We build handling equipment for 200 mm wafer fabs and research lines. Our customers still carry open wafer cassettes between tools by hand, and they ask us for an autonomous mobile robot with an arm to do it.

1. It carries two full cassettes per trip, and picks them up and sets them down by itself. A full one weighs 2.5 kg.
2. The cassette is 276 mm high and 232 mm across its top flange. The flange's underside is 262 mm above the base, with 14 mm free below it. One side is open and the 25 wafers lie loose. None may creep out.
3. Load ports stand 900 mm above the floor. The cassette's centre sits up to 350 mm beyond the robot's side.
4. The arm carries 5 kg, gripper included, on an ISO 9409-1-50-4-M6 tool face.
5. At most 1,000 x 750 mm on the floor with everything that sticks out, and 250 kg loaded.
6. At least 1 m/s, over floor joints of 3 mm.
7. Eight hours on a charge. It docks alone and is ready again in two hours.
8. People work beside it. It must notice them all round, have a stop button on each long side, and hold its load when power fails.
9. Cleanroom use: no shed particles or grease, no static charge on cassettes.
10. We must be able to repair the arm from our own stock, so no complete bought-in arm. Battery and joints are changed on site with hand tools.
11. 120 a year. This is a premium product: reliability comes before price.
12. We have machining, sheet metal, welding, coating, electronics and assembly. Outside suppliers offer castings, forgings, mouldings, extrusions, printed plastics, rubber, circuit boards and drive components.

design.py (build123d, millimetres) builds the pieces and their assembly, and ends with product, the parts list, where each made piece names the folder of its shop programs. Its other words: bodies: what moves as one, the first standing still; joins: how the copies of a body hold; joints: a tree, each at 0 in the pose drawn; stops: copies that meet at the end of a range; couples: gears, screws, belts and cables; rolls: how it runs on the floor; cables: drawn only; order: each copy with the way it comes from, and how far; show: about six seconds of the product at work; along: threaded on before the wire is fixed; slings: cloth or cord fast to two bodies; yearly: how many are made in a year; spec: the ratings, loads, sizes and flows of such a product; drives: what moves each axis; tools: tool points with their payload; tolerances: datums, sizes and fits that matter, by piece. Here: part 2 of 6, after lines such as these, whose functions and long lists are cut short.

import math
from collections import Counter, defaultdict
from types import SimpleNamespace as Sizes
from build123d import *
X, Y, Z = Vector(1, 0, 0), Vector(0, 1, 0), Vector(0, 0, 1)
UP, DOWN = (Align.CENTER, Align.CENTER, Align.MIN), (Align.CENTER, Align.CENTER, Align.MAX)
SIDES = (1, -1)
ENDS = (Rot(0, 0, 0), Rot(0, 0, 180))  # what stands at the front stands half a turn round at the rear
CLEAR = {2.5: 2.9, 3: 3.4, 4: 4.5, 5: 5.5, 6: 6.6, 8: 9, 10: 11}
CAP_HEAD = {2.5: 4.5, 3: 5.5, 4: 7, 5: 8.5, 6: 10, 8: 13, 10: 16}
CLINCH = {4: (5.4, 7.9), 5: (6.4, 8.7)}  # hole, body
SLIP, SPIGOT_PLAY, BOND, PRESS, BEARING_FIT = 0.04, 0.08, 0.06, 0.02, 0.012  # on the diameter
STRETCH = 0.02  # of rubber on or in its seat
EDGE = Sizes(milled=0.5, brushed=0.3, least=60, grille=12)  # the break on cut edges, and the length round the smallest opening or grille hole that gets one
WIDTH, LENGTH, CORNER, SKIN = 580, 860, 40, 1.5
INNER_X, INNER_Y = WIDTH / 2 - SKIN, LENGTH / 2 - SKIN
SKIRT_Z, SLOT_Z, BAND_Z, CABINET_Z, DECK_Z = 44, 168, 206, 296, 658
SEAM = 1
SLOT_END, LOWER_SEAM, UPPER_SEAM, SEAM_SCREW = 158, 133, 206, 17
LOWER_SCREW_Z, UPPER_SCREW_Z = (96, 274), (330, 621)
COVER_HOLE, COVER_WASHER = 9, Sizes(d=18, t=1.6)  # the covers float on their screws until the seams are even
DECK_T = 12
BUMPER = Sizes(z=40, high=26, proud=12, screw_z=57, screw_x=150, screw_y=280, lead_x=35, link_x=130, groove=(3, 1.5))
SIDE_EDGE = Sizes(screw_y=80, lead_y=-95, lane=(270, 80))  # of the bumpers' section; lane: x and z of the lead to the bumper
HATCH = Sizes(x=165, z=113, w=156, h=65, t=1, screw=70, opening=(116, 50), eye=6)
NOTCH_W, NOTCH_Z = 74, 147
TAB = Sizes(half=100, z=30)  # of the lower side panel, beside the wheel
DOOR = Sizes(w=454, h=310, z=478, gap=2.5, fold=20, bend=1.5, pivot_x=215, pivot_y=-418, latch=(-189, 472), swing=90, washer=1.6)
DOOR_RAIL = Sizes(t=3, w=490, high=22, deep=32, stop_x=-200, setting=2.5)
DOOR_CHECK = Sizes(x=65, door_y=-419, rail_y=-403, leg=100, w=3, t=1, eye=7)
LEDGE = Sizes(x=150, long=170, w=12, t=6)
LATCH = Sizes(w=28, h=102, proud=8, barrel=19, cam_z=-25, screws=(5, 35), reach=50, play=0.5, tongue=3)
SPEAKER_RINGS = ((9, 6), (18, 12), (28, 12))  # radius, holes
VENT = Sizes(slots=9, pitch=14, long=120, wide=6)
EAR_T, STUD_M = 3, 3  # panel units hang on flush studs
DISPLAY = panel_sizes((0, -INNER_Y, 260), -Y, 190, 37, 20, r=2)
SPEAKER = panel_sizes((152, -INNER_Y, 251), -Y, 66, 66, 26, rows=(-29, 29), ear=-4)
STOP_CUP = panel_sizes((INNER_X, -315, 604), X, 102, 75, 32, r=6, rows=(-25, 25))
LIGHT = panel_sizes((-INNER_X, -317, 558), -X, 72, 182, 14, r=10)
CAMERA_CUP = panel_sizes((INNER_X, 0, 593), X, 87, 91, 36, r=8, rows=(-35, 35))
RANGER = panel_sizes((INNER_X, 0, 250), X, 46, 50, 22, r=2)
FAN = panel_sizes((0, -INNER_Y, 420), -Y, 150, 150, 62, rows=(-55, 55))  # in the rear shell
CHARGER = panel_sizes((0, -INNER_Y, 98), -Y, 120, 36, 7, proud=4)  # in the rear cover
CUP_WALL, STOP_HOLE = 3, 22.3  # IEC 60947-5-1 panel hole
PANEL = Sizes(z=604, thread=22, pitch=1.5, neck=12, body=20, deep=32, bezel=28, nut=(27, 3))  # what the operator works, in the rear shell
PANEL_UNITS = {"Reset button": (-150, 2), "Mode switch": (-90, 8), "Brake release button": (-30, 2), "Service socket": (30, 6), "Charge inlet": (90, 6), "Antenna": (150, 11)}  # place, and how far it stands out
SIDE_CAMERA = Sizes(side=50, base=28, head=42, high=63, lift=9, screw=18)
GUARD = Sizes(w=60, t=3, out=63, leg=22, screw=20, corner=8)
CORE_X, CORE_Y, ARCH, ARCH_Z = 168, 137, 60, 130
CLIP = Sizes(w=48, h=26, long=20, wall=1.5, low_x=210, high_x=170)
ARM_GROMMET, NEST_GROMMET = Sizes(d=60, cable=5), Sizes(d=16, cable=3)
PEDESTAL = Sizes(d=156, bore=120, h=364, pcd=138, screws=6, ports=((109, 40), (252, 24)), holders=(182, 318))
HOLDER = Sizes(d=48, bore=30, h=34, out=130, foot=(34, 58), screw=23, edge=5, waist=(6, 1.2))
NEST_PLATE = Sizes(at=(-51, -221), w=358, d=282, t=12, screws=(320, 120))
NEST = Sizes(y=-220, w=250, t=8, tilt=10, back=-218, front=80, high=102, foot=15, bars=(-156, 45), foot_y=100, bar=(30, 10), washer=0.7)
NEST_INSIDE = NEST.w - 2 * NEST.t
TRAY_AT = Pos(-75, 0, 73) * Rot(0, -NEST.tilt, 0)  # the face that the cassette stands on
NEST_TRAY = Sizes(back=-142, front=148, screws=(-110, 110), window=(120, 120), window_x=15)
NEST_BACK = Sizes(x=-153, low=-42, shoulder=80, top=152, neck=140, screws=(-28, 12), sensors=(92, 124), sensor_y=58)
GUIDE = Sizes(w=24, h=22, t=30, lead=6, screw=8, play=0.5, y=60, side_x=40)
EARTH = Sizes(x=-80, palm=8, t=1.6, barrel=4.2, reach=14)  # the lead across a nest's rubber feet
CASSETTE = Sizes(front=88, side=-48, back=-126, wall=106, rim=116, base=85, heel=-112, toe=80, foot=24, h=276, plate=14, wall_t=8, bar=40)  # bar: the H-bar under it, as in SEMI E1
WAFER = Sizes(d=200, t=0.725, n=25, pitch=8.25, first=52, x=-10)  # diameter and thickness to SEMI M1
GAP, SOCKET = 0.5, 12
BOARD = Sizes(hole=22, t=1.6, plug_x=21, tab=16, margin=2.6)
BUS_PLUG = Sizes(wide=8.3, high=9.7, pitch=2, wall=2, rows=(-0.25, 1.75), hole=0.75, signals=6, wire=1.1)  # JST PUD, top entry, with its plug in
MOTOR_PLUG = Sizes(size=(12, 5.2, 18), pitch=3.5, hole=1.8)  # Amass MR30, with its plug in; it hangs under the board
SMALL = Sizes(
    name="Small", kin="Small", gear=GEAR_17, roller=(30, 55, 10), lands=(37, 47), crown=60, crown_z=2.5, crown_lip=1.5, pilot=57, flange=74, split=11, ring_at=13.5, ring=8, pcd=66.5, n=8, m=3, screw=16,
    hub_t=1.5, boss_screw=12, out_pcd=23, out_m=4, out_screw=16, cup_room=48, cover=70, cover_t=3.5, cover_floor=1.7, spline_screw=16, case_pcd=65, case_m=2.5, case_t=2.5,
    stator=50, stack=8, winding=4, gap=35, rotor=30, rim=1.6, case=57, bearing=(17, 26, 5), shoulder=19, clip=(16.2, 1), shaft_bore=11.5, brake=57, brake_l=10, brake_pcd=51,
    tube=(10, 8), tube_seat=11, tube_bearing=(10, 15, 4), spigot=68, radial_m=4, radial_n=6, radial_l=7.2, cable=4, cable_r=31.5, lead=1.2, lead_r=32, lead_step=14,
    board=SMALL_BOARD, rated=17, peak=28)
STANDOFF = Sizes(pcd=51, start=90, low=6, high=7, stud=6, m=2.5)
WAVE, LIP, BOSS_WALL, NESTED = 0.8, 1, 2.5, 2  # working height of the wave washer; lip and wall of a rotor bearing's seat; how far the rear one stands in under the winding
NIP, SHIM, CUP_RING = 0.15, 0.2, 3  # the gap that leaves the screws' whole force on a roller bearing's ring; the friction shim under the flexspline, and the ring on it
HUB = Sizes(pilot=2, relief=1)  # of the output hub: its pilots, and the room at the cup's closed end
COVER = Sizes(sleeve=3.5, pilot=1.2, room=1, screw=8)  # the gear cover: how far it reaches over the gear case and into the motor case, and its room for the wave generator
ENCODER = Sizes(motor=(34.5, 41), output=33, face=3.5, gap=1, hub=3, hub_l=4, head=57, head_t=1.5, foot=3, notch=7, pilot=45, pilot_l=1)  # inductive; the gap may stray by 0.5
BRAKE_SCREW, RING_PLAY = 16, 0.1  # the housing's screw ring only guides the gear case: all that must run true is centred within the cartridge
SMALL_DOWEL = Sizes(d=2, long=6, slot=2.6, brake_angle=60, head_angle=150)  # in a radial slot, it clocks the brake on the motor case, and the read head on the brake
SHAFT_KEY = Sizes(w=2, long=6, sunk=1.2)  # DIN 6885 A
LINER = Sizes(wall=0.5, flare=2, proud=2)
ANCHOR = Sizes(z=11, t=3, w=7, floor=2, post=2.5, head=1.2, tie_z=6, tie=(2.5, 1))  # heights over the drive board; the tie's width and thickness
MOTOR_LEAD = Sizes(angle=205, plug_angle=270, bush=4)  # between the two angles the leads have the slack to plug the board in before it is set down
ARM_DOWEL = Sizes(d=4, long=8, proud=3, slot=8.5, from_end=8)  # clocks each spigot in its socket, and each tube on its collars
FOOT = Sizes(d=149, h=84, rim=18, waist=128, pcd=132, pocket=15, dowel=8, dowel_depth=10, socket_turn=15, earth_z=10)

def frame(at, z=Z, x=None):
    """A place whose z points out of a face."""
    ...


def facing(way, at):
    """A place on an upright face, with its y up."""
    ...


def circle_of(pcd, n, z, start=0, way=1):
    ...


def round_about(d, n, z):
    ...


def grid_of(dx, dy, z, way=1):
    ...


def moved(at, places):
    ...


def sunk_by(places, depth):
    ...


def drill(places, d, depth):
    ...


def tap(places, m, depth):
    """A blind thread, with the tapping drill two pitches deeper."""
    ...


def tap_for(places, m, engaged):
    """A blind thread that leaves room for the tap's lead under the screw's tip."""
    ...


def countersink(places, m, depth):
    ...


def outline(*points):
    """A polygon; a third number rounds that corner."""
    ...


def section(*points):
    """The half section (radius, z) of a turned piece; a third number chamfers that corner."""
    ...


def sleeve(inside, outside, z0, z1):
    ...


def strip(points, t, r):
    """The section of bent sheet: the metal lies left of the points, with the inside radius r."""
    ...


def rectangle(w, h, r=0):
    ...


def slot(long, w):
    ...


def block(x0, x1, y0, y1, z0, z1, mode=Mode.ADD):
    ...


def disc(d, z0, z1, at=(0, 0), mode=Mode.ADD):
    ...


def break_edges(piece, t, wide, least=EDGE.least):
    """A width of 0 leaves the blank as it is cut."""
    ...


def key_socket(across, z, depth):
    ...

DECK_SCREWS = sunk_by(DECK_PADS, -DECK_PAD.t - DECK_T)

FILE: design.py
def make_cable_clip():
    with BuildPart() as clip:
        with BuildSketch(Plane.XZ), Locations((0, CLIP.h / 2)):
            RectangleRounded(CLIP.w, CLIP.h, 4)
            RectangleRounded(CLIP.w - 2 * CLIP.wall, CLIP.h - 2 * CLIP.wall, 4 - CLIP.wall, mode=Mode.SUBTRACT)
        extrude(amount=CLIP.long / 2, both=True)
    return clip.part


# ================================================================ Covers

def wrap(seam, t=SKIN, out=0):
    """The plan of a cover that runs round the front end, from seam to seam."""
    x, y = WIDTH / 2 + out, LENGTH / 2 + out
    return strip([(-x, -seam), (-x, -y), (x, -y), (x, -seam)], t, CORNER + out - t)


def seat_of(unit):
    return facing(unit.way, unit.at)


def studs_of(unit):
    return [seat_of(unit) * Pos(*p, SKIN) for p in unit.studs]


def window_for(unit):
    extrude(seat_of(unit) * rectangle(unit.w + 0.6, unit.h + 0.6, unit.r), SKIN, mode=Mode.SUBTRACT)
    drill(studs_of(unit), STUD_M, SKIN)


def side_screws(y, heights, sides=SIDES):
    return [frame((s * WIDTH / 2, y, z), X * s) for s in sides for z in heights]


LOWER_COVER_SCREWS = side_screws(-LOWER_SEAM - SEAM_SCREW, LOWER_SCREW_Z)
SHELL_SCREWS = side_screws(-UPPER_SEAM - SEAM_SCREW, UPPER_SCREW_Z)
LOWER_PANEL_SCREWS = [p for s in SIDES for p in side_screws(s * (LOWER_SEAM - SEAM_SCREW), LOWER_SCREW_Z, (1,))]
UPPER_PANEL_SCREWS = [p for s in SIDES for p in side_screws(s * (UPPER_SEAM - SEAM_SCREW), UPPER_SCREW_Z, (1,))]
BUMPER_SCREWS = [frame((s * BUMPER.screw_x, -INNER_Y, BUMPER.screw_z), Y) for s in SIDES] + [frame((s * INNER_X, -BUMPER.screw_y, BUMPER.screw_z), X * -s) for s in SIDES]
SIDE_EDGE_SCREWS = [frame((INNER_X, s * SIDE_EDGE.screw_y, BUMPER.screw_z), -X) for s in SIDES]
SIDE_EDGE_LEAD = frame((INNER_X, SIDE_EDGE.lead_y, BUMPER.screw_z), -X)
HATCHES = [facing(-Y, (s * HATCH.x, -LENGTH / 2, HATCH.z)) for s in SIDES]
HATCH_SCREWS = [Pos(s * HATCH.screw, 0, 0) for s in SIDES]
PANEL_SEATS = {name: facing(-Y, (x, -LENGTH / 2, PANEL.z)) for name, (x, _) in PANEL_UNITS.items()}


def make_skirt(front, broken=EDGE.brushed):
    with BuildPart() as skirt:
        extrude(Pos(0, 0, SKIRT_Z) * wrap(LOWER_SEAM + SEAM / 2), SLOT_Z - SKIRT_Z)
        block(-NOTCH_W / 2, NOTCH_W / 2, -SLOT_END, -LENGTH, NOTCH_Z, SLOT_Z, Mode.SUBTRACT)
        drill(LOWER_COVER_SCREWS, COVER_HOLE, SKIN)
        drill(BUMPER_SCREWS, CLEAR[4], SKIN)
        drill([frame((x, -INNER_Y, BUMPER.screw_z), Y) for x in (BUMPER.lead_x, BUMPER.link_x)], 8, SKIN)
        if front:
            for hatch in HATCHES:
                extrude(hatch * rectangle(*HATCH.opening, 4), -SKIN, mode=Mode.SUBTRACT)
                drill(moved(hatch, HATCH_SCREWS), CLINCH[5][0], SKIN)
        else:
            window_for(CHARGER)
        break_edges(skirt, SKIN, broken)
    return skirt.part


def make_ledge():
    """Carries the free edge of the slot floor."""
    with BuildPart() as ledge:
        Box(LEDGE.long, LEDGE.w, LEDGE.t, align=DOWN)
    return ledge.part


def make_display_band(front, broken=EDGE.brushed):
    """Its two ends reach down to the skirt, and close the scanner slot."""
    with BuildPart() as band:
        extrude(Pos(0, 0, SLOT_Z) * wrap(LOWER_SEAM + SEAM / 2), CABINET_Z - SEAM / 2 - SLOT_Z)
        block(-WIDTH, WIDTH, -SLOT_END, -LENGTH, SLOT_Z, BAND_Z, Mode.SUBTRACT)
        drill(LOWER_COVER_SCREWS, COVER_HOLE, SKIN)
        if front:
            window_for(DISPLAY)
            grille = [Pos(0, 0, SKIN)] + [p for r, n in SPEAKER_RINGS for p in circle_of(2 * r, n, SKIN, 90)]
            drill(moved(seat_of(SPEAKER), grille), 4.5, SKIN)
            drill(studs_of(SPEAKER), STUD_M, SKIN)
        break_edges(band, SKIN, broken, EDGE.grille)
    return band.part


def make_cabinet_shell(front, broken=EDGE.brushed):
    with BuildPart() as shell:
        extrude(Pos(0, 0, CABINET_Z + SEAM / 2) * wrap(UPPER_SEAM + SEAM / 2), DECK_Z - CABINET_Z - 1.5 * SEAM)
        drill(SHELL_SCREWS, COVER_HOLE, SKIN)
        window_for(STOP_CUP)
        window_for(LIGHT)
        if front:
            extrude(facing(-Y, (0, -INNER_Y, DOOR.z)) * rectangle(DOOR.w + DOOR.gap, DOOR.h + DOOR.gap, 2), SKIN, mode=Mode.SUBTRACT)
        else:
            with BuildSketch(Plane(seat_of(FAN))):
                with GridLocations(1, VENT.pitch, 1, VENT.slots):
                    SlotOverall(VENT.long, VENT.wide)
            extrude(amount=SKIN, mode=Mode.SUBTRACT)
            drill(studs_of(FAN), STUD_M, SKIN)
            drill(PANEL_SEATS.values(), STOP_HOLE, SKIN)
        break_edges(shell, SKIN, broken)
    return shell.part


def make_upper_panel(broken=EDGE.brushed):
    half, low, top = UPPER_SEAM - SEAM / 2, CABINET_Z + SEAM / 2, DECK_Z - SEAM
    with BuildPart() as panel:
        extrude(Plane.YZ.offset(INNER_X) * outline((-half, low), (half, low), (half, top), (-half, top)), SKIN)
        drill(UPPER_PANEL_SCREWS, COVER_HOLE, SKIN)
        window_for(CAMERA_CUP)
        break_edges(panel, SKIN, broken)
    return panel.part


def make_lower_panel(broken=EDGE.brushed):
    half, top = LOWER_SEAM - SEAM / 2, CABINET_Z - SEAM / 2
    side = [(TAB.half, TAB.z, 4), (TAB.half + 14, SKIRT_Z, 4), (half, SKIRT_Z), (half, top)]
    with BuildPart() as panel:
        extrude(Plane.YZ.offset(INNER_X) * outline(*side, *[(-p[0], *p[1:]) for p in side[::-1]]), SKIN)
        drill(LOWER_PANEL_SCREWS, COVER_HOLE, SKIN)
        drill(SIDE_EDGE_SCREWS, CLEAR[4], SKIN)
        drill([SIDE_EDGE_LEAD], 8, SKIN)
        window_for(RANGER)
        break_edges(panel, SKIN, broken)
    return panel.part


def make_hatch(broken=EDGE.brushed):
    with BuildPart() as hatch:
        with BuildSketch():
            RectangleRounded(HATCH.w, HATCH.h, 4)
            Circle(HATCH.eye / 2, mode=Mode.SUBTRACT)
        extrude(amount=HATCH.t)
        drill(sunk_by(HATCH_SCREWS, -HATCH.t), CLEAR[5], HATCH.t)
        break_edges(hatch, HATCH.t, broken)
    return hatch.part


def make_bumper():
    with BuildPart() as bumper:
        extrude(Pos(0, 0, BUMPER.z) * wrap(LOWER_SEAM + SEAM / 2, BUMPER.proud, BUMPER.proud), BUMPER.high)
        lips = [e for e in bumper.edges() if abs(e.tangent_at(0.5).Z) < 0.1 and e.length > 2 * BUMPER.proud]
        outer = [e for e in lips if max(abs(e.center().X) - WIDTH / 2, -e.center().Y - LENGTH / 2) > 1 or e.geom_type == GeomType.CIRCLE and e.radius > CORNER + 1]
        fillet(outer, 7)
        wide, deep = BUMPER.groove
        extrude(Pos(0, 0, BUMPER.z + BUMPER.high / 2) * wrap(LOWER_SEAM, 2 * deep, BUMPER.proud + deep), wide / 2, both=True, mode=Mode.SUBTRACT)
        drill(sunk_by(BUMPER_SCREWS, SKIN), 4, 8)
        with Locations(*[frame((x, -LENGTH / 2, BUMPER.screw_z), Y) for x in (BUMPER.lead_x, BUMPER.link_x)]):  # the leads' moulded sleeves
            Cylinder(3.4, 6, align=UP)
    return bumper.part


def make_side_edge():
    """Closes the gap between the two bumpers on one side."""
    half, face, middle, (wide, deep) = LOWER_SEAM - SEAM / 2, WIDTH / 2 + BUMPER.proud, BUMPER.z + BUMPER.high / 2, BUMPER.groove
    with BuildPart() as edge:
        block(WIDTH / 2, face, -half, half, BUMPER.z, BUMPER.z + BUMPER.high)
        fillet(edge.edges().filter_by(Axis.Y).group_by(Axis.X)[-1], 7)
        block(face - deep, face + deep, -half, half, middle - wide / 2, middle + wide / 2, Mode.SUBTRACT)
        drill(sunk_by(SIDE_EDGE_SCREWS, SKIN), 4, 8)
        with Locations(*sunk_by([SIDE_EDGE_LEAD], SKIN)):  # the lead's moulded sleeve
            Cylinder(3.4, 6, align=UP)
    return edge.part


DOOR_HALF = (DOOR.h - DOOR.gap) / 2
RAIL_FACE = DOOR_HALF + DOOR.washer  # the door stands on a nylon washer, and has as much play above
TONGUE_Z = -SKIN - LATCH.play - LATCH.tongue
LATCH_AT = facing(-Y, (DOOR.latch[0], -LENGTH / 2, DOOR.latch[1] - DOOR.z))
LATCH_SCREWS = [frame((0, y, -SKIN), -Z) for y in LATCH.screws]


def make_door(broken=EDGE.brushed):
    face, back = -LENGTH / 2, DOOR.fold - LENGTH / 2
    with BuildPart() as door:
        extrude(Plane.YZ * strip([(back, DOOR_HALF), (face, DOOR_HALF), (face, -DOOR_HALF), (back, -DOOR_HALF)], SKIN, DOOR.bend), (DOOR.w - DOOR.gap) / 2, both=True)
        drill([frame((DOOR.pivot_x, DOOR.pivot_y, s * DOOR_HALF), Z * s) for s in SIDES], 6.2, SKIN)
        drill([LATCH_AT * Pos(0, LATCH.cam_z)], LATCH.barrel + 0.4, SKIN)
        drill(moved(LATCH_AT, LATCH_SCREWS), CLEAR[4], SKIN)
        drill([Pos(DOOR_CHECK.x, DOOR_CHECK.door_y, SKIN - DOOR_HALF)], STUD_M, SKIN)
        break_edges(door, SKIN, broken)
    return door.part


DOOR_STOPS = [Pos(s * DOOR_RAIL.stop_x, DOOR.fold - LENGTH / 2 + CAP_HEAD[4] / 2) for s in SIDES]


def make_door_rail():
    """An angle behind the edge of the opening; the upper one is the lower one turned over."""
    with BuildPart() as rail:
        extrude(Plane.YZ * strip([(DOOR_RAIL.deep - INNER_Y, 0), (-INNER_Y, 0), (-INNER_Y, -DOOR_RAIL.high)], DOOR_RAIL.t, DOOR_RAIL.t), DOOR_RAIL.w / 2, both=True)
        drill([Pos(s * DOOR.pivot_x, DOOR.pivot_y) for s in SIDES], 5, DOOR_RAIL.t)
        drill([Pos(s * DOOR_CHECK.x, DOOR_CHECK.rail_y) for s in SIDES], 3, DOOR_RAIL.t)
        for at in DOOR_STOPS:  # the stop is set in its slot, until the latch closes without play
            extrude(at * Rot(0, 0, 90) * slot(CLEAR[4] + DOOR_RAIL.setting, CLEAR[4]), -DOOR_RAIL.t, mode=Mode.SUBTRACT)
    return rail.part


def make_door_check():
    """A strap from the door's lower fold to the rail; it is taut before the door levers on its pivots."""
    c, low = DOOR_CHECK, DOOR.washer + SKIN
    apart, eyes = c.rail_y - c.door_y, [(c.x, c.door_y), (c.x, c.rail_y)]
    with BuildPart() as strap:
        with BuildSketch(Plane.XY.offset(low)):
            with Locations((c.x, c.door_y + apart / 2)):
                SlotCenterToCenter(2 * c.leg, apart + c.w)
                SlotCenterToCenter(2 * c.leg, apart - c.w, mode=Mode.SUBTRACT)
                Rectangle(2 * c.leg, 2 * apart, align=(Align.MIN, Align.CENTER), mode=Mode.SUBTRACT)
            with Locations(*eyes):
                Circle(c.eye / 2)
        extrude(amount=c.t)
        disc(c.eye, 0, low, eyes[1])
        drill([Pos(*eye, low + c.t) for eye in eyes], CLEAR[3], low + c.t)
    return strap.part


def make_door_pivot():
    with BuildPart() as screw:  # ISO 7379
        revolve(section((0, 14.5), (5, 14.5, 0.4), (5, 10), (2.99, 10), (2.99, 0), (2.5, 0), (2.5, -9.5), (0, -9.5)), Axis.Z)
        key_socket(3, 14.5, 2.5)
    return screw.part


def make_latch_body():
    with BuildPart() as latch:
        extrude(rectangle(LATCH.w, LATCH.h, 9), LATCH.proud)
        fillet(latch.edges().group_by(Axis.Z)[-1], 2.5)
        extrude(Pos(0, 14, LATCH.proud) * rectangle(LATCH.w - 12, 58, 5), -1, mode=Mode.SUBTRACT)  # the lift handle
        disc(LATCH.barrel, 0, -SKIN - 0.1, (0, LATCH.cam_z))
        disc(12.1, LATCH.proud, -SKIN - 0.1, (0, LATCH.cam_z), Mode.SUBTRACT)
        drill(sunk_by(LATCH_SCREWS, SKIN), 4, 6)
    return latch.part


def make_latch_barrel():
    with BuildPart() as barrel:
        disc(12, LATCH.proud, -SKIN - LATCH.play)
        block(-4, 4, -4, 4, 0, TONGUE_Z + 0.15)
        block(-1, 1, -4, 4, LATCH.proud, 5, Mode.SUBTRACT)  # keyway
        drill([frame((0, 0, TONGUE_Z + 0.15), -Z)], 4, 8)
    return barrel.part


def make_latch_tongue():
    with BuildPart() as tongue:
        with BuildSketch():
            with Locations((5 - LATCH.reach / 2, 0)):
                SlotOverall(LATCH.reach + 10, 18)
            Rectangle(8.3, 8.3, mode=Mode.SUBTRACT)
        extrude(amount=LATCH.tongue)
    return tongue.part


def ears(unit):
    """The flange by which a unit hangs on its studs."""
    extrude(rectangle(unit.w + 2 * unit.ear + 12, unit.h + 6, 4), -EAR_T)
    drill([Pos(*p) for p in unit.studs], CLEAR[STUD_M], EAR_T)


def make_panel_unit(unit):
    """Display, status light, range sensor and charging block."""
    with BuildPart() as case:
        ears(unit)
        extrude(Pos(0, 0, -unit.deep) * rectangle(unit.w, unit.h, unit.r), unit.deep + SKIN + unit.proud)
        if unit is DISPLAY:
            extrude(Pos(0, 0, SKIN + unit.proud) * rectangle(unit.w - 14, unit.h - 12), -1, mode=Mode.SUBTRACT)
        if unit is CHARGER:  # contact pads
            for s in SIDES:
                extrude(Pos(s * unit.w / 4, 0, SKIN + unit.proud) * rectangle(44, 24, 4), 2)
    return case.part


def make_panel_device(name):
    """A button, switch, socket or aerial for a 22 mm hole; the lock's barrel and its key are left out."""
    proud, neck = PANEL_UNITS[name][1], PANEL.thread / 2
    with BuildPart() as device:
        revolve(section((0, proud), (PANEL.bezel / 2, proud, 1), (PANEL.bezel / 2, 0), (neck, 0), (neck, -PANEL.neck), (PANEL.body / 2, -PANEL.neck), (PANEL.body / 2, -PANEL.deep), (0, -PANEL.deep)), Axis.Z)
    return device.part


def make_speaker():
    with BuildPart() as speaker:
        ears(SPEAKER)
        revolve(section((0, 0), (SPEAKER.w / 2, 0), (SPEAKER.w / 2, -6), (18, -15), (18, -SPEAKER.deep), (0, -SPEAKER.deep)), Axis.Z)
        revolve(section((0, 0), (SPEAKER.w / 2 - 2, 0), (8, -9), (0, -7)), Axis.Z, mode=Mode.SUBTRACT)
    return speaker.part


def make_filter_fan():
    with BuildPart() as fan:
        ears(FAN)
        extrude(rectangle(FAN.w, FAN.h, 5), -36)
        extrude(rectangle(120, 120, 8), -FAN.deep)
        extrude(rectangle(FAN.w - 14, FAN.h - 14), -4, mode=Mode.SUBTRACT)
        revolve(sleeve(44, 114, -FAN.deep, -40), Axis.Z, mode=Mode.SUBTRACT)
    return fan.part


CAMERA_FLOOR = CUP_WALL - CAMERA_CUP.deep
CAMERA_SCREWS = [frame((s * SIDE_CAMERA.screw, SIDE_CAMERA.lift, -CAMERA_CUP.deep), -Z) for s in SIDES]
GUARD_Y = CUP_WALL + 0.5 - CAMERA_CUP.h / 2
GUARD_SCREWS = [frame((s * GUARD.screw, GUARD_Y + 14, -CAMERA_CUP.deep), -Z) for s in SIDES]


def make_cup(unit):
    """The black recess behind a stop button or a side camera."""
    with BuildPart() as cup:
        ears(unit)
        extrude(Pos(0, 0, -unit.deep) * rectangle(unit.w, unit.h, unit.r), unit.deep + SKIN + unit.proud)
        extrude(Pos(0, 0, CUP_WALL - unit.deep) * rectangle(unit.w - 2 * CUP_WALL, unit.h - 2 * CUP_WALL, unit.r - CUP_WALL), 2 * unit.deep, mode=Mode.SUBTRACT)
        if unit is STOP_CUP:
            disc(STOP_HOLE, 0, -unit.deep, mode=Mode.SUBTRACT)
        else:
            drill(CAMERA_SCREWS + GUARD_SCREWS, CLEAR[3], CUP_WALL)
            disc(14, 0, -unit.deep, (0, SIDE_CAMERA.lift), Mode.SUBTRACT)
    return cup.part


def make_side_camera():
    c = SIDE_CAMERA
    with BuildPart() as camera:
        extrude(Pos(0, c.lift, CAMERA_FLOOR) * rectangle(c.side, c.side, 4), c.base)
        disc(c.head, CAMERA_FLOOR, CAMERA_FLOOR + c.high, (0, c.lift))
        fillet(camera.edges().group_by(Axis.Z)[-1], 3)
        drill(sunk_by(CAMERA_SCREWS, CUP_WALL), 3, 7)
    return camera.part


def make_camera_guard():
    with BuildPart() as guard:
        extrude(Plane.YZ * strip([(GUARD_Y, CAMERA_FLOOR + GUARD.out), (GUARD_Y, CAMERA_FLOOR), (GUARD_Y + GUARD.leg, CAMERA_FLOOR)], GUARD.t, GUARD.t), GUARD.w / 2, both=True)
        extrude(Plane.XZ * Pos(0, CAMERA_FLOOR) * rectangle(GUARD.w, 2 * GUARD.out, GUARD.corner), CAMERA_CUP.h, both=True, mode=Mode.INTERSECT)
        drill(sunk_by(GUARD_SCREWS, CUP_WALL), 3, GUARD.t)
    return guard.part


def make_stop_body():
    with BuildPart() as body:
        revolve(section((0, -14), (11, -14), (11, 0), (14.75, 0), (14.75, 11, 1), (8.05, 11), (8.05, 0), (0, 0)), Axis.Z)
    return body.part


def make_stop_head():
    with BuildPart() as head:
        revolve(Plane.XZ * outline((0, 5), (8, 5), (8, 16), (13, 16), (13, 22), (20, 24), (20, 35, 4), (8, 39, 20), (0, 39)), Axis.Z)
    return head.part


def make_stop_contacts():
    with BuildPart() as contacts:
        block(-10, 10, -19, 19, -14, -47)
    return contacts.part


# ================================================================ Deck, pedestal and nests

NEST_PLATE_SCREWS = moved(Pos(*NEST_PLATE.at), grid_of(*NEST_PLATE.screws, NEST_PLATE.t))
NEST_FEET = [Pos(x, s * NEST.foot_y) for x in NEST.bars for s in SIDES]
PEDESTAL_SCREWS = circle_of(PEDESTAL.pcd, PEDESTAL.screws, 0, 30, -1)
FOOT_SCREWS, FOOT_DOWELS = circle_of(FOOT.pcd, 4, 0, 45), circle_of(FOOT.pcd, 2, 0, 90)
PEDESTAL_DOWELS = circle_of(PEDESTAL.pcd, 2, 0, 0, -1)
HOLDER_SCREWS = [frame((PEDESTAL.d / 2, 0, s * HOLDER.screw), X) for s in SIDES]


def make_deck(broken=EDGE.milled):
    with BuildPart() as deck:
        with BuildSketch():
            RectangleRounded(WIDTH, LENGTH, CORNER)
            Circle(ARM_GROMMET.d / 2, mode=Mode.SUBTRACT)  # the arm's cable
            with Locations(*[end * Pos(NEST_PLATE.at[0], -CORE_Y) for end in ENDS]):
                Circle(NEST_GROMMET.d / 2, mode=Mode.SUBTRACT)  # the nests' cables
        extrude(amount=DECK_T)
        countersink(moved(Pos(0, 0, -DECK_Z), DECK_SCREWS), 8, DECK_T)
        drill(PEDESTAL_SCREWS, CLEAR[10], DECK_T)
        drill(PEDESTAL_DOWELS, FOOT.dowel, DECK_T)
        drill([end * p for end in ENDS for p in NEST_PLATE_SCREWS], 6, DECK_T)
        break_edges(deck, DECK_T, broken)
    return deck.part


def pedestal_section():
    bore, r = PEDESTAL.bore / 2, PEDESTAL.d / 2
    return section((bore, 0), (r, 0, 0.5), (r, PEDESTAL.h, 2), (bore, PEDESTAL.h))


def make_pedestal():
    with BuildPart() as pedestal:
        revolve(pedestal_section(), Axis.Z)
        tap(PEDESTAL_SCREWS, 10, 21)
        tap(moved(Pos(0, 0, PEDESTAL.h), FOOT_SCREWS), 8, 19)
        drill(moved(Pos(0, 0, PEDESTAL.h), FOOT_DOWELS) + PEDESTAL_DOWELS, FOOT.dowel, 12)
        for z, d in PEDESTAL.ports:
            drill([frame((PEDESTAL.d / 2, 0, z), X)], d, PEDESTAL.d / 2)
        for z in PEDESTAL.holders:
            tap(moved(Pos(0, 0, z), HOLDER_SCREWS), 4, 10)
    return pedestal.part


def make_port_plug(d):
    with BuildPart() as plug:
        revolve(Plane.XZ * outline((0, 3), (d / 2 + 4, 3, 2), (d / 2 + 4, 0), (d * (1 + STRETCH) / 2, 0), (d * (1 + STRETCH) / 2, -14, 1), (d / 2 - 2, -14), (d / 2 - 2, 0), (0, 0)), Axis.Z)
    return plug.part


def conduit_eye(out, high):
    """A ring with rounded rims and a waist for a cable tie."""
    r, bore, (wide, deep) = HOLDER.d / 2, HOLDER.bore / 2, HOLDER.waist
    half = [(bore, high / 2, 1.5), (r, high / 2, HOLDER.edge), (r, wide / 2), (r - deep, wide / 2 - deep)]
    disc(HOLDER.bore + 1, -high / 2, high / 2, (out, 0), Mode.SUBTRACT)
    revolve(Pos(out, 0) * (Plane.XZ * outline(*half, *[(p[0], -p[1], *p[2:]) for p in half[::-1]])), Axis((out, 0, 0), Z))


def make_conduit_holder():
    wall = PEDESTAL.d / 2 + 8
    with BuildPart() as holder:
        block(0, HOLDER.out, -12, 12, HOLDER.edge - HOLDER.h / 2, HOLDER.h / 2 - HOLDER.edge)
        conduit_eye(HOLDER.out, HOLDER.h)
        extrude(Plane.YZ * rectangle(*HOLDER.foot, 5), wall)
        Cylinder(PEDESTAL.d / 2, 2 * HOLDER.foot[1], mode=Mode.SUBTRACT)
        drill(sunk_by(HOLDER_SCREWS, -8), CLEAR[4], 10)
    return holder.part


def make_nest_plate(broken=EDGE.milled):
    with BuildPart() as plate:
        extrude(Pos(*NEST_PLATE.at) * rectangle(NEST_PLATE.w, NEST_PLATE.d, 6), NEST_PLATE.t)
        countersink(NEST_PLATE_SCREWS, 6, NEST_PLATE.t)
        drill(moved(Pos(0, NEST.y, NEST_PLATE.t), NEST_FEET), 6, NEST_PLATE.t)
        drill([Pos(EARTH.x, NEST.y, NEST_PLATE.t)], 4, NEST_PLATE.t)
        disc(NEST_GROMMET.d, 0, NEST_PLATE.t, (NEST_PLATE.at[0], -CORE_Y), Mode.SUBTRACT)
        break_edges(plate, NEST_PLATE.t, broken)
    return plate.part


def make_nest_foot():
    with BuildPart() as foot:
        disc(25, 0, NEST.foot)
        disc(6, 0, -10)
        drill([Pos(0, 0, NEST.foot)], 6, 6)
    return foot.part


def both_edges(points):
    """Screws from both cheeks into the plate between them."""
    return [frame((x, s * NEST_INSIDE / 2, z), Y * s) for x, z in points for s in SIDES]


TRAY_EDGE = both_edges([(x, -NEST.t / 2) for x in NEST_TRAY.screws])
BACK_EDGE = both_edges([(NEST_BACK.x + NEST.t / 2, z) for z in NEST_BACK.screws])
BAR_EDGE = both_edges([(s * 8, NEST.bar[1] / 2) for s in SIDES])
CHEEK_SCREWS = moved(TRAY_AT, TRAY_EDGE + BACK_EDGE) + [Pos(x, 0, 0) * p for x in NEST.bars for p in BAR_EDGE]
FRONT_SCREW_Z = (22, 76)
FRONT_SCREWS = [frame((NEST.front + NEST.t, s * (NEST.w - NEST.t) / 2, z), X) for s in SIDES for z in FRONT_SCREW_Z]
GUIDES = [frame((x, s * GUIDE.y, 0), Z, way) for x, way in ((CASSETTE.heel - GUIDE.w / 2, X), (CASSETTE.toe + GUIDE.play + GUIDE.w / 2, -X)) for s in SIDES]
GUIDES += [frame((GUIDE.side_x, s * (CASSETTE.base + GUIDE.play + GUIDE.w / 2), 0), Z, Y * -s) for s in SIDES]
GUIDES += [Pos(CASSETTE.heel + CASSETTE.toe - CASSETTE.bar + GUIDE.lead / 2, 0)]  # the key: a cassette that is turned round lands on it with its H-bar
GUIDE_SCREWS = [Pos(0, s * GUIDE.screw) for s in SIDES]
NEST_SENSORS = [frame((NEST_BACK.x + NEST.t, s * NEST_BACK.sensor_y, z), X, Y) for s in SIDES for z in NEST_BACK.sensors]


def make_nest_cheek(broken=EDGE.brushed):
    slope = math.tan(math.radians(NEST.tilt))
    edge = lambda x: (x, round(TRAY_AT.position.Z + 4 + (x - TRAY_AT.position.X) * slope, 1))
    with BuildPart() as cheek:
        with BuildSketch(Plane.XZ):
            add(outline((NEST.back, 0), (NEST.front, 0), edge(NEST.front), edge(71), (71, 131, 3), (33, 131, 3), edge(33), edge(-122), (-135, 76), (NEST.back - 76 * slope, 76)))
            add(outline((-5, 27, 3), (57, 27, 3), (57, 72, 3), (-5, 61, 3)), mode=Mode.SUBTRACT)
            add(outline((-82, 10, 3), (-46, 10, 3), (-46, 31, 3), (-82, 31, 3)), mode=Mode.SUBTRACT)
            add(outline((-188, 25, 3), (-131, 25, 3), (-131, 42, 3), (-188, 32, 3)), mode=Mode.SUBTRACT)
        extrude(amount=NEST.t / 2, both=True)
        drill([frame((p.position.X, NEST.t / 2, p.position.Z), Y) for p in CHEEK_SCREWS[::2]], CLEAR[4], NEST.t)
        tap([frame((NEST.front, 0, z), X) for z in FRONT_SCREW_Z], 4, 10)
        break_edges(cheek, NEST.t, broken)
    return cheek.part


def make_nest_front():
    with BuildPart() as plate:
        extrude(Plane.YZ.offset(NEST.front) * Pos(0, NEST.high / 2) * rectangle(NEST.w + 4, NEST.high, 2), NEST.t)
        drill(FRONT_SCREWS, CLEAR[4], NEST.t)
    return plate.part


def make_nest_back():
    b = NEST_BACK
    side = [(NEST_INSIDE / 2, b.low), (NEST_INSIDE / 2, b.shoulder, 4), (b.neck / 2, b.shoulder, 4), (b.neck / 2, b.top, 4)]
    with BuildPart() as plate:
        extrude(Plane.YZ.offset(b.x) * outline(*side, *[(-p[0], *p[1:]) for p in side[::-1]]), NEST.t)
        tap(BACK_EDGE, 4, 10)
        drill(NEST_SENSORS, 3, NEST.t)
    return plate.part


def make_nest_tray():
    with BuildPart() as tray:
        with BuildSketch():
            with Locations(((NEST_TRAY.back + NEST_TRAY.front) / 2, 0)):
                Rectangle(NEST_TRAY.front - NEST_TRAY.back, NEST_INSIDE)
            with Locations((NEST_TRAY.window_x, 0)):
                RectangleRounded(*NEST_TRAY.window, 15, mode=Mode.SUBTRACT)
            with Locations((NEST_TRAY.back, 0)):
                RectangleRounded(20, 60, 4, mode=Mode.SUBTRACT)  # the sensors' leads
            with Locations(*[((p.position.X - TRAY_AT.position.X) / math.cos(math.radians(NEST.tilt)), p.position.Y) for p in NEST_FEET]):
                Circle(7, mode=Mode.SUBTRACT)  # a key reaches the feet
        extrude(amount=-NEST.t)
        tap(TRAY_EDGE, 4, 10)
        drill([g * p for g in GUIDES for p in GUIDE_SCREWS], CLEAR[4], NEST.t)
    return tray.part


def make_nest_bar():
    with BuildPart() as bar:
        Box(NEST.bar[0], NEST_INSIDE, NEST.bar[1], align=UP)
        tap(BAR_EDGE, 4, 10)
        drill([Pos(0, s * NEST.foot_y, NEST.bar[1]) for s in SIDES], CLEAR[6], NEST.bar[1])
        drill([Pos(0, 0, NEST.bar[1])], 4, NEST.bar[1])
    return bar.part


def make_nest_guide():
    half = GUIDE.w / 2
    with BuildPart() as guide:
        extrude(Plane.XZ * outline((-half, 0), (half, 0), (half, GUIDE.h - 2 * GUIDE.lead), (half - GUIDE.lead, GUIDE.h), (-half, GUIDE.h)), GUIDE.t / 2, both=True)
        tap([p * Rot(180, 0, 0) for p in GUIDE_SCREWS], 4, 10)
    return guide.part


def make_nest_sensor():
    with BuildPart() as sensor:
        extrude(rectangle(22, 22, 2), 17)
        drill([Pos(0, 0, 17)], CLEAR[3], 17)
        drill([Pos(0, 0, 17)], 6, 7)
    return sensor.part


def make_cassette():
    c, r = CASSETTE, WAFER.d / 2
    plan = [(c.front, c.rim, 6), (c.side, c.rim, 25), (c.back, 55, 30)]
    lid = outline(*plan, *[(p[0], -p[1], p[2]) for p in plan[::-1]])
    with BuildPart() as cassette:
        block(c.heel, c.toe, -c.base, c.base, 0, c.foot)
        block(c.heel + c.wall_t, c.toe - c.wall_t, c.wall_t - c.base, c.base - c.wall_t, 0, c.foot, Mode.SUBTRACT)
        block(c.bar - c.wall_t / 2, c.bar + c.wall_t / 2, -c.base, c.base, 0, c.foot)
        extrude(Pos(0, 0, c.foot) * lid, c.plate)
        extrude(Pos(0, 0, c.h) * lid, -c.plate)
        low, top = c.foot + c.plate, c.h - c.plate
        for s in SIDES:
            block(c.side, c.front, s * (r - 8), s * c.wall, low, top)  # side wall
            block(c.back, c.back + 20, s * 14, s * 38, low, top)  # rear post
            block(c.back + 14, c.back + 26, s * 38, s * 64, low, top)  # its wing, which the nest's sensors see
            for z0, z1 in ((low + 14, low + 32), (top - 42, top - 14)):  # handles
                block(-32, 62, s * c.wall, s * c.rim, z0, z1)
                for x in (-26, 20):
                    block(x, x + 36, s * (c.wall + 3), s * c.rim, z0 + 4, z1 - 4, Mode.SUBTRACT)
            for x in (-24, 6, 30):  # ribs
                block(x, x + 8, s * c.wall, s * (c.wall + 6), low + 32, top - 42)
        with BuildSketch(*[Plane.XY.offset(WAFER.first + k * WAFER.pitch) for k in range(WAFER.n)]):
            with Locations((WAFER.x, 0)):
                Circle(r + 0.5)
                Rectangle(WAFER.d, WAFER.d + 1, align=(Align.MIN, Align.CENTER))
        extrude(amount=4, mode=Mode.SUBTRACT)
    return cassette.part


def make_wafer():
    with BuildPart() as wafer:
        Cylinder(WAFER.d / 2, WAFER.t, align=UP)
    return wafer.part

# ================================================================ Joint cartridges: z = 0 is the housing's nose, the output looks up

OUT_TOP = GAP + SOCKET


def mount_screws(j):
    return circle_of(j.pcd, j.n, -1.2 - j.m, 180 / j.n)


def mount_seats(j, depth):
    return circle_of(j.pcd, j.n, -depth, 180 / j.n)


def output_screws(j, z):
    return circle_of(j.out_pcd, j.gear.boss_n, z, 180 / j.gear.boss_n)


def cup_screws(j, depth):
    return circle_of(j.gear.boss_pcd, j.gear.boss_n, -depth, 0, -1)


def spline_screws(j, depth):
    return circle_of(j.gear.pcd, 12, -depth, 0, -1)


def case_screws(j, depth):
    return circle_of(j.case_pcd, 6, -depth, 15, -1)


def brake_screws(j):
    return circle_of(j.brake_pcd, 3, -j.brake_at, 0, -1)


def standoff_seats(j):
    return circle_of(STANDOFF.pcd, 3, -j.brake_back, STANDOFF.start, -1)


def brake_dowel(j):
    return circle_of(j.brake_pcd, 1, -j.brake_at, SMALL_DOWEL.brake_angle, -1)


def head_dowel(depth):
    return circle_of(STANDOFF.pcd, 1, -depth, SMALL_DOWEL.head_angle, -1)


def make_circular_spline(j):  # the fine teeth are drawn as smooth faces
    g = j.gear
    with BuildPart() as spline:
        revolve(section((0.501 * g.pitch_d, -j.spline_at), ((g.od - PRESS) / 2, -j.spline_at, 0.5), ((g.od - PRESS) / 2, -j.cover_at, 0.5), (0.501 * g.pitch_d, -j.cover_at)), Axis.Z)
        drill(spline_screws(j, j.cover_at), g.m + 0.5, g.w)
    return spline.part


def make_flexspline(j):
    g, face, t = j.gear, -j.cup_at, j.gear.wall
    r, boss, teeth = 0.4965 * g.pitch_d, g.boss / 2, -j.spline_at
    with BuildPart() as cup:
        revolve(section((g.bore / 2, face), (boss, face), (boss, face - t / 2), (r - 4 * t, face - t / 2), (r - t / 2, face - 4 * t), (r - t / 2, teeth + t), (r, teeth), (r, -j.cover_at), (r - 1.5 * t, -j.cover_at),
                        (r - 1.5 * t, face - 4.5 * t), (r - 4.5 * t, face - 1.5 * t), (boss, face - 1.5 * t), (boss, face - g.boss_t), (g.bore / 2, face - g.boss_t)), Axis.Z)
        drill(cup_screws(j, j.cup_at + g.boss_t), g.m + 0.5, g.boss_t)
    return cup.part


def make_wave_generator(j):  # it is drawn round, at its long axis
    """The solid kind, bored for a hollow shaft; its collar bears on the front rotor bearing."""
    r, bore, back = 0.478 * j.gear.pitch_d, j.bearing[0] / 2 + 0.02, 0.3 - j.cover_at
    with BuildPart() as plug:
        revolve(section((bore, -j.spline_at), (r, -j.spline_at, 0.3), (r, back), (bore + 1.4, back), (bore + 1.4, -j.front_at), (bore, -j.front_at)), Axis.Z)
        block(0, bore + 0.9, -SHAFT_KEY.w / 2, SHAFT_KEY.w / 2, -j.spline_at, -j.front_at, Mode.SUBTRACT)
    return plug.part


def make_cup_ring(j, t):
    """As wide as the flexspline's boss: the friction shim under it, or the ring under its screws."""
    with BuildPart() as ring:
        revolve(sleeve(j.gear.bore + 0.5, j.gear.boss, -t, 0), Axis.Z)
        drill(cup_screws(j, t), CLEAR[j.gear.m], t)
    return ring.part


def make_shaft_clip(j):
    groove, t = j.clip
    with BuildPart() as clip:
        with BuildSketch():
            with Locations((-0.5, 0)):
                Circle(groove / 2 + 2)
            with GridLocations(1, 5, 1, 2), Locations((groove / 2 + 1.9, 0)):
                Circle(1.9)
                Circle(0.85, mode=Mode.SUBTRACT)
            Circle(groove / 2, mode=Mode.SUBTRACT)
            with Locations((groove / 2, 0)):
                Rectangle(8, 1, mode=Mode.SUBTRACT)
        extrude(amount=t)
    return clip.part


def bearing_housing_section(j):
    seat, land, crown, pilot, ledge = j.roller[1] / 2 + 0.01, j.lands[1] / 2, j.crown / 2, j.pilot / 2, mount_screws(j)[0].position.Z
    return section((land, j.crown_z), (crown, j.crown_z, 0.5), (crown, ledge), (j.flange / 2, ledge, 0.3), (j.flange / 2, NIP - j.split), (pilot, NIP - j.split, 0.3), (pilot, 0.5 - j.roller_at),
                   (seat, 0.5 - j.roller_at, 0.3), (seat, j.roller_z), (land, j.roller_z))


def make_bearing_housing(j):
    """The joint's mounting screws clamp the roller bearing's outer ring between its lip and the gear case."""
    with BuildPart() as housing:
        revolve(bearing_housing_section(j), Axis.Z)
        drill(mount_screws(j), CLEAR[j.m], j.split)
    return housing.part


def gear_case_section(j):
    pilot, body, land, room, top = (j.pilot - PRESS) / 2, (j.gear.od - PRESS) / 2, j.lands[1] / 2, j.cup_room / 2, -j.roller_at
    return section((land, top), (pilot, top, 0.3), (pilot, -j.split), (j.flange / 2, -j.split), (j.flange / 2, -j.ring_at, 0.3), (body, -j.ring_at), (body, -j.spline_at, 0.5), (room, -j.spline_at),
                   (room, top - 2), (land, top - 2))


def make_gear_case(j):
    """Its body is as wide as the circular spline: the housing and the gear cover centre on it."""
    with BuildPart() as case:
        revolve(gear_case_section(j), Axis.Z)
        drill(mount_seats(j, j.split), CLEAR[j.m], j.ring_at - j.split)
        tap_for(spline_screws(j, j.spline_at), j.gear.m, j.spline_screw - j.cover_floor - j.gear.w)
    return case.part


def output_hub_section(j):
    """The small flexspline's bore leaves no room for a pilot: there the cable tube is the pilot."""
    bore, journal, land, boss, pilot, back = (j.tube_seat + BOND) / 2, (j.roller[0] + BEARING_FIT) / 2, j.lands[0] / 2, j.gear.boss / 2, (j.gear.bore - PRESS) / 2, -j.hub_at
    end = [(pilot, back), (pilot, back - HUB.pilot, 0.3), (bore, back - HUB.pilot)] if pilot > bore else [(bore, back)]
    return section((bore, j.hub_z, 0.3), (journal, j.hub_z, 0.5), (journal, -j.roller_at), (land, -j.roller_at), (land, back + HUB.relief, 0.3), (boss, back + HUB.relief), (boss, back), *end)


def make_output_hub(j):
    """Its thin shoulder bears the force of the output screws, so it is of quenched and tempered steel."""
    with BuildPart() as hub:
        revolve(output_hub_section(j), Axis.Z)
        tap_for(output_screws(j, j.hub_z), j.out_m, j.out_screw - OUT_TOP + j.hub_z)
        tap_for(cup_screws(j, j.hub_at), j.gear.m, j.boss_screw - CUP_RING - j.gear.boss_t - SHIM)
    return hub.part


def cover_seat(j):
    return j.bearing[1] + 0.02


def gear_cover_section(j, stock=0):
    mouth, bore, room, seat, lip = COVER.sleeve - j.spline_at, j.gear.od / 2, j.gear.pitch_d / 2 + 1, cover_seat(j) / 2, -j.front_at
    pilot, back, end = (j.stator - PRESS) / 2, -j.case_at - COVER.pilot, lip - j.bearing[2]
    return section((bore, mouth, 0.5), (j.cover / 2, mouth, 0.3), (j.cover / 2, -j.case_at), (pilot, -j.case_at), (pilot, back, 0.3), (j.boss / 2, back), (j.boss / 2, end), (seat - stock, end, 0.3 + stock), (seat - stock, lip),
                   (seat - 1.5, lip), (seat - 1.5, lip + LIP), (room, lip + LIP), (room, -j.cover_at), (bore, -j.cover_at))


def make_gear_cover(j):
    """Centres the circular spline and the motor on the gear case; its sealed bearing shuts the grease in."""
    with BuildPart() as cover:
        revolve(gear_cover_section(j), Axis.Z)
        drill(spline_screws(j, j.case_at + COVER.pilot), 2 * j.gear.m, j.cover_t + COVER.pilot - j.cover_floor)
        drill(spline_screws(j, j.case_at), CLEAR[j.gear.m], j.cover_t)
        tap_for(case_screws(j, j.case_at), j.case_m, COVER.screw - j.case_t)
    return cover.part


def make_stator(j):
    with BuildPart() as stack:
        revolve(sleeve(j.gap, j.stator - BOND, -j.stack_at - j.stack, -j.stack_at), Axis.Z)
    return stack.part


def make_end_winding(j):
    a, b = j.gap / 2 + 0.5, j.stator / 2 - j.rim - 1
    with BuildPart() as winding:
        revolve(Plane.XZ * outline((a, 0), (b, 0), (b, j.winding, 2), (a, j.winding, 2)), Axis.Z)
    return winding.part


def make_rotor(j):
    with BuildPart() as rotor:
        revolve(sleeve(j.rotor, j.gap - 1.2, -j.stack_at - j.stack, -j.stack_at), Axis.Z)
    return rotor.part


def rotor_shaft_section(j):
    tip, front, back, seat, collar = 3 - j.spline_at, -j.front_at - j.bearing[2], -j.stack_at - j.stack, (j.rotor - BOND) / 2, j.rotor / 2 + 1.5
    journal, end, nest, land = (j.bearing[0] + BEARING_FIT) / 2, -j.shaft_end, (j.tube_bearing[1] - BEARING_FIT) / 2, j.shoulder / 2
    return section((j.shaft_bore / 2, tip), (journal, tip, 0.3), (journal, front), (land, front), (land, 1 - j.stack_at), (collar, 1 - j.stack_at), (collar, -j.stack_at), (seat, -j.stack_at), (seat, back, 0.3), (land, back),
                   (land, -j.rear_at), (journal, -j.rear_at), (journal, end, 0.3), (nest, end, 0.3), (nest, end + j.tube_bearing[2]), (j.shaft_bore / 2, end + j.tube_bearing[2]))


def clip_groove(j):
    return -j.spline_at, j.clip[1] + 0.1 - j.spline_at


def key_seats(j):
    """For the wave generator and the brake's disc."""
    return [frame((j.bearing[0] / 2 - SHAFT_KEY.sunk, 0, -depth), X, Z) for depth in (j.spline_at + j.gear.w / 2 + 0.5, j.brake_at + SHAFT_KEY.long / 2 - 0.5)]


def key_outline():
    return slot(SHAFT_KEY.long, SHAFT_KEY.w)


def make_rotor_shaft(j):
    with BuildPart() as shaft:
        revolve(rotor_shaft_section(j), Axis.Z)
        revolve(sleeve(j.clip[0], j.shoulder, *clip_groove(j)), Axis.Z, mode=Mode.SUBTRACT)
        for seat in key_seats(j):
            extrude(seat * key_outline(), 5, mode=Mode.SUBTRACT)
    return shaft.part


def make_shaft_key():
    with BuildPart() as key:
        extrude(key_outline(), SHAFT_KEY.w)
    return key.part


def motor_case_section(j):
    mouth, back, face, outside, pilot = -j.case_at, -j.stack_at - j.stack, -j.brake_at, j.case / 2, (j.boss - PRESS) / 2
    room, seat = j.stator / 2 - j.rim, j.bearing[1] / 2
    return section((j.stator / 2, mouth, 0.3), (j.cover / 2, mouth), (j.cover / 2, mouth - j.case_t, 0.3), (outside, mouth - j.case_t), (outside, face, 0.5), (pilot, face), (pilot, face - LIP, 0.3),
                   (seat - 1.5, face - LIP), (seat - 1.5, face), (seat, face), (seat, -j.rear_at, 0.3), (room, -j.rear_at), (room, back), (j.stator / 2, back))


def lead_holes(j):
    """One for each phase."""
    return [Rot(0, 0, MOTOR_LEAD.angle + k * j.lead_step) * frame((j.case / 2, 0, -(j.stack_at + j.stack + j.wall_at) / 2), X) for k in (-1, 0, 1)]


def make_motor_case(j):
    with BuildPart() as case:
        revolve(motor_case_section(j), Axis.Z)
        revolve(sleeve(j.boss, j.stator - 2 * j.rim, -j.wall_at, -j.rear_at), Axis.Z, mode=Mode.SUBTRACT)  # room for the end winding
        drill(case_screws(j, j.case_at + j.case_t), CLEAR[j.case_m], j.case_t)
        if j is SMALL:
            tap_for(brake_screws(j), 2.5, BRAKE_SCREW - j.brake_l)
        else:
            drill(brake_screws(j), 2.5, j.brake_at - j.wall_at)
        drill(brake_dowel(j), SMALL_DOWEL.d, SMALL_DOWEL.long / 2)
        drill(lead_holes(j), MOTOR_LEAD.bush, 8)
    return case.part


def brake_hub(j):
    return j.bearing[0] + 5


def clocking_slot():
    return slot(SMALL_DOWEL.slot, SMALL_DOWEL.d + PRESS)


def make_brake(j):
    """Its plate centres on the motor case, and its back centres the read head."""
    face, back, hub, pilot, recess = -j.brake_at, -j.brake_back, brake_hub(j) / 2 + 0.6, ENCODER.pilot / 2, ENCODER.pilot_l + 0.2 - j.brake_back
    with BuildPart() as brake:
        revolve(section((j.boss / 2, face), (j.brake / 2, face), (j.brake / 2, back, 0.5), (pilot, back), (pilot, recess), (hub, recess), (hub, face - 3.6), (0.38 * j.brake, face - 3.6), (0.38 * j.brake, face - 1.5),
                        (j.boss / 2, face - 1.5)), Axis.Z)
        drill(sunk_by(brake_screws(j), -j.brake_l), CLEAR[2.5], j.brake_l)
        drill(standoff_seats(j), STANDOFF.m, STANDOFF.stud - ENCODER.foot + 2)
        extrude(brake_dowel(j)[0] * clocking_slot(), SMALL_DOWEL.long / 2 + 0.5, mode=Mode.SUBTRACT)
        drill(head_dowel(j.brake_back), SMALL_DOWEL.d, SMALL_DOWEL.long / 2)
    return brake.part


def make_brake_disc(j):
    face, bore, hub = -j.brake_at, j.bearing[0] / 2 + 0.03, brake_hub(j) / 2
    with BuildPart() as brake:
        revolve(section((bore, face + WAVE), (bore + 1.3, face + WAVE), (bore + 1.3, face), (hub, face), (hub, face - 1.55), (0.38 * j.brake - 0.5, face - 1.55), (0.38 * j.brake - 0.5, face - 3.55),
                        (hub, face - 3.55), (hub, face - SHAFT_KEY.long), (bore, face - SHAFT_KEY.long)), Axis.Z)
        block(0, bore + 0.9, -SHAFT_KEY.w / 2, SHAFT_KEY.w / 2, face + 2, face - 7, Mode.SUBTRACT)
    return brake.part


def make_motor_encoder(j):
    """The encoder's parts have z = 0 on the brake's back. This ring slides on by hand, up to the brake's hub, and is bonded; its rim stands free for a puller."""
    bore, hub, front = (j.bearing[0] + BOND) / 2, brake_hub(j) / 2, j.brake_l - SHAFT_KEY.long
    inner, outer = (d / 2 for d in ENCODER.motor)
    with BuildPart() as ring:
        revolve(section((bore, front, 0.3), (hub, front), (hub, -0.5), (outer - 2, -0.5), (outer - 2, -1.5), (outer, -1.5), (outer, -ENCODER.face), (inner, -ENCODER.face), (inner, -1.5), (bore, -1.5)), Axis.Z)
    return ring.part


def tube_end(j):
    return -j.board_at - 1


def ring_screw(j):
    return frame((PRESS / 2 - j.tube[0] / 2 - ENCODER.hub, 0, -ENCODER.face - ENCODER.hub_l / 2), -X)


def make_output_encoder(j):
    """Held on the cable tube by a set screw."""
    bore, rim, end = j.tube[0] / 2, ENCODER.output / 2, -ENCODER.face - ENCODER.hub_l
    with BuildPart() as ring:
        revolve(section((bore, -0.5), (bore + 0.8, -0.5), (bore + 0.8, -2), (rim, -2), (rim, -ENCODER.face), (bore + ENCODER.hub, -ENCODER.face), (bore + ENCODER.hub, end), (bore, end)), Axis.Z)
        drill(sunk_by([ring_screw(j)], -1), 2.5, ENCODER.hub + 2)
    return ring.part


def make_read_head(j):
    """Reads both rings, each by coils of its own; a pilot and a dowel locate it on the brake, and the low standoffs clamp it."""
    room, hole, face, pilot = ENCODER.motor[1] / 2 + 0.75, j.tube[0] / 2 + ENCODER.hub + 1, -ENCODER.face - ENCODER.gap, (ENCODER.pilot - SLIP) / 2
    back, seats = face - ENCODER.head_t, moved(Pos(0, 0, j.brake_back), standoff_seats(j))
    with BuildPart() as head:
        revolve(section((room, ENCODER.pilot_l), (pilot, ENCODER.pilot_l, 0.3), (pilot, 0), (ENCODER.head / 2, 0), (ENCODER.head / 2, back), (hole, back), (hole, face), (room, face)), Axis.Z)
        drill(sunk_by(seats, back), ENCODER.notch, -back - ENCODER.foot)
        drill(sunk_by(seats, back), CLEAR[STANDOFF.m], -back)
        drill(circle_of(j.brake_pcd, 3, 0), CAP_HEAD[2.5] + 0.5, 3)  # over the heads of the brake's screws
        extrude(head_dowel(0)[0] * clocking_slot(), SMALL_DOWEL.long / 2 + 0.5, mode=Mode.SUBTRACT)
    return head.part


def tube_step(j):
    return -j.cup_at - 2 * HUB.pilot


def make_cable_tube(j):
    with BuildPart() as tube:
        revolve(sleeve(j.tube[1], j.tube[0] - PRESS, tube_end(j), j.hub_z), Axis.Z)
        revolve(sleeve(j.tube[1], j.tube_seat - PRESS, tube_step(j), j.hub_z), Axis.Z)
    return tube.part


def make_tube_liner(j):
    """It covers both rims of the cable tube, so that the wires touch nothing but PTFE."""
    r, end, wall, flare, top = (j.tube[1] + SLIP) / 2, tube_end(j), LINER.wall, LINER.flare, OUT_TOP + LINER.proud
    with BuildPart() as liner:
        revolve(Plane.XZ * outline((r - wall, top), (r, top), (r, end - flare / 2, flare / 2), (r + flare, end - flare / 2), (r + flare, end - flare / 2 - wall), (r - wall, end - flare / 2 - wall, flare / 2 + wall)), Axis.Z)
    return liner.part


def output_flange_section(j):
    r, skirt, bore, pilot, floor = (j.spigot - SPIGOT_PLAY) / 2, j.crown / 2 + 0.75, j.tube[1] / 2 + 0.5, (j.roller[0] + SLIP) / 2, j.hub_z + NIP
    return section((skirt, -GAP), (r + 2, -GAP), (r + 2, GAP), (r, GAP), (r, OUT_TOP, 0.8), (bore, OUT_TOP, 0.3), (bore, floor), (pilot, floor), (pilot, j.roller_z, 0.3), (skirt, j.roller_z))


def spigot_dowel(d, z):
    return frame((d / 2, 0, z), X, Z)


def flange_dowel(j):
    return spigot_dowel(j.spigot, GAP + SOCKET / 2)


def make_output_flange(j):
    """Its screws clamp the roller bearing's inner ring against the hub's shoulder."""
    with BuildPart() as flange:
        revolve(output_flange_section(j), Axis.Z)
        revolve(sleeve(j.lands[0], j.crown + 1.5, j.roller_z, j.crown_z + GAP), Axis.Z, mode=Mode.SUBTRACT)  # room for the bearing housing
        drill(output_screws(j, OUT_TOP), CLEAR[j.out_m], OUT_TOP - j.hub_z)
        tap(round_about(j.spigot, j.radial_n, GAP + SOCKET / 2), j.radial_m, j.radial_l)
        drill([flange_dowel(j)], ARM_DOWEL.d, ARM_DOWEL.long - ARM_DOWEL.proud)
    return flange.part


def board_holes():
    return [(p.position.X, -p.position.Y) for p in standoff_seats(SMALL)]


def bus_columns(b):
    return b.power + BUS_PLUG.signals // 2


def bus_plug_size(b):
    return BUS_PLUG.wide, (bus_columns(b) - 1) * BUS_PLUG.pitch + 2 * BUS_PLUG.wall, BUS_PLUG.high


def make_drive_board(b):
    """The bus cable passes the flat; the large board has a tab for the motor's plug."""
    with BuildPart() as board:
        with BuildSketch():
            Circle(b.d / 2)
            if b.motor_r > b.d / 2:
                Rectangle(BOARD.tab, b.motor_r + BOARD.margin, align=(Align.CENTER, Align.MIN))
            Circle(BOARD.hole / 2, mode=Mode.SUBTRACT)
            with Locations((b.flat, 0)):
                Rectangle(b.d, b.d, align=(Align.MIN, Align.CENTER), mode=Mode.SUBTRACT)
            with Locations(*board_holes()):
                Circle(2.7 / 2, mode=Mode.SUBTRACT)
            for row in BUS_PLUG.rows:
                with GridLocations(2 * (BOARD.plug_x + row), BUS_PLUG.pitch, 2, bus_columns(b)):
                    Circle(BUS_PLUG.hole / 2, mode=Mode.SUBTRACT)
            with Locations((0, b.motor_r)), GridLocations(MOTOR_PLUG.pitch, 1, 3, 1):
                Circle(MOTOR_PLUG.hole / 2, mode=Mode.SUBTRACT)
        extrude(amount=BOARD.t)
    return board.part


def make_plug(size):
    """A board's socket with its plug in it; the pins are left out."""
    with BuildPart() as plug:
        Box(*size, align=UP)
        chamfer(plug.edges().filter_by(Axis.Z).group_by(Axis.X)[-1], 1)  # it goes in one way only
    return plug.part


def anchor_posts(j):
    """On the drive board's top, beside the bundle from the cable tube and the one from the neck; x looks away from the bundle."""
    return [Pos(j.cable, 0), Pos(j.cable_r, j.cable) * Rot(0, 0, 90)]


def make_cable_anchor(j):
    """Stands on the high standoffs and leaves the plugs free; each bundle is tied to a post, so that no twist or pull reaches the crimps."""
    a, (rear, left, right) = ANCHOR, [Vector(p) for p in board_holes()]
    tube_post, neck_post = (p.position for p in anchor_posts(j))
    with BuildPart() as anchor:
        with BuildSketch(Plane.XY.offset(a.z)):
            for path in ([left, Vector(neck_post.X - j.cable / 2, right.Y), neck_post], [Vector(tube_post.X, right.Y), tube_post, rear]):
                for p, q in zip(path, path[1:]):
                    SlotCenterPoint((p + q) / 2, q, a.w)
        extrude(amount=a.t)
        for x, y in board_holes():
            disc(a.w, STANDOFF.high, a.z, (x, y))
            drill([Pos(x, y, a.z + a.t)], CAP_HEAD[STANDOFF.m] + 0.4, a.z + a.t - STANDOFF.high - a.floor)
            drill([Pos(x, y, a.z)], CLEAR[STANDOFF.m], a.z)
        with Locations(*anchor_posts(j)):
            disc(j.cable, a.post, a.z)
            disc(j.cable, a.post, a.post + 1, (a.head, 0))
    return anchor.part


def make_cable_tie(j):
    """Drawn shut round a post and its bundle, with its tail cut off."""
    wide, t = ANCHOR.tie
    with BuildPart() as tie:
        with BuildSketch(), Locations((-j.cable / 2, 0)):
            SlotCenterToCenter(j.cable, j.cable + 2 * t)
            SlotCenterToCenter(j.cable, j.cable + SLIP, mode=Mode.SUBTRACT)
        extrude(amount=wide / 2, both=True)
        with Locations((j.cable / 2 + t / 2, 0, 0)):
            Box(3.5, wide + 1.5, wide + 1.5, align=(Align.MIN, Align.CENTER, Align.CENTER))
    return tie.part
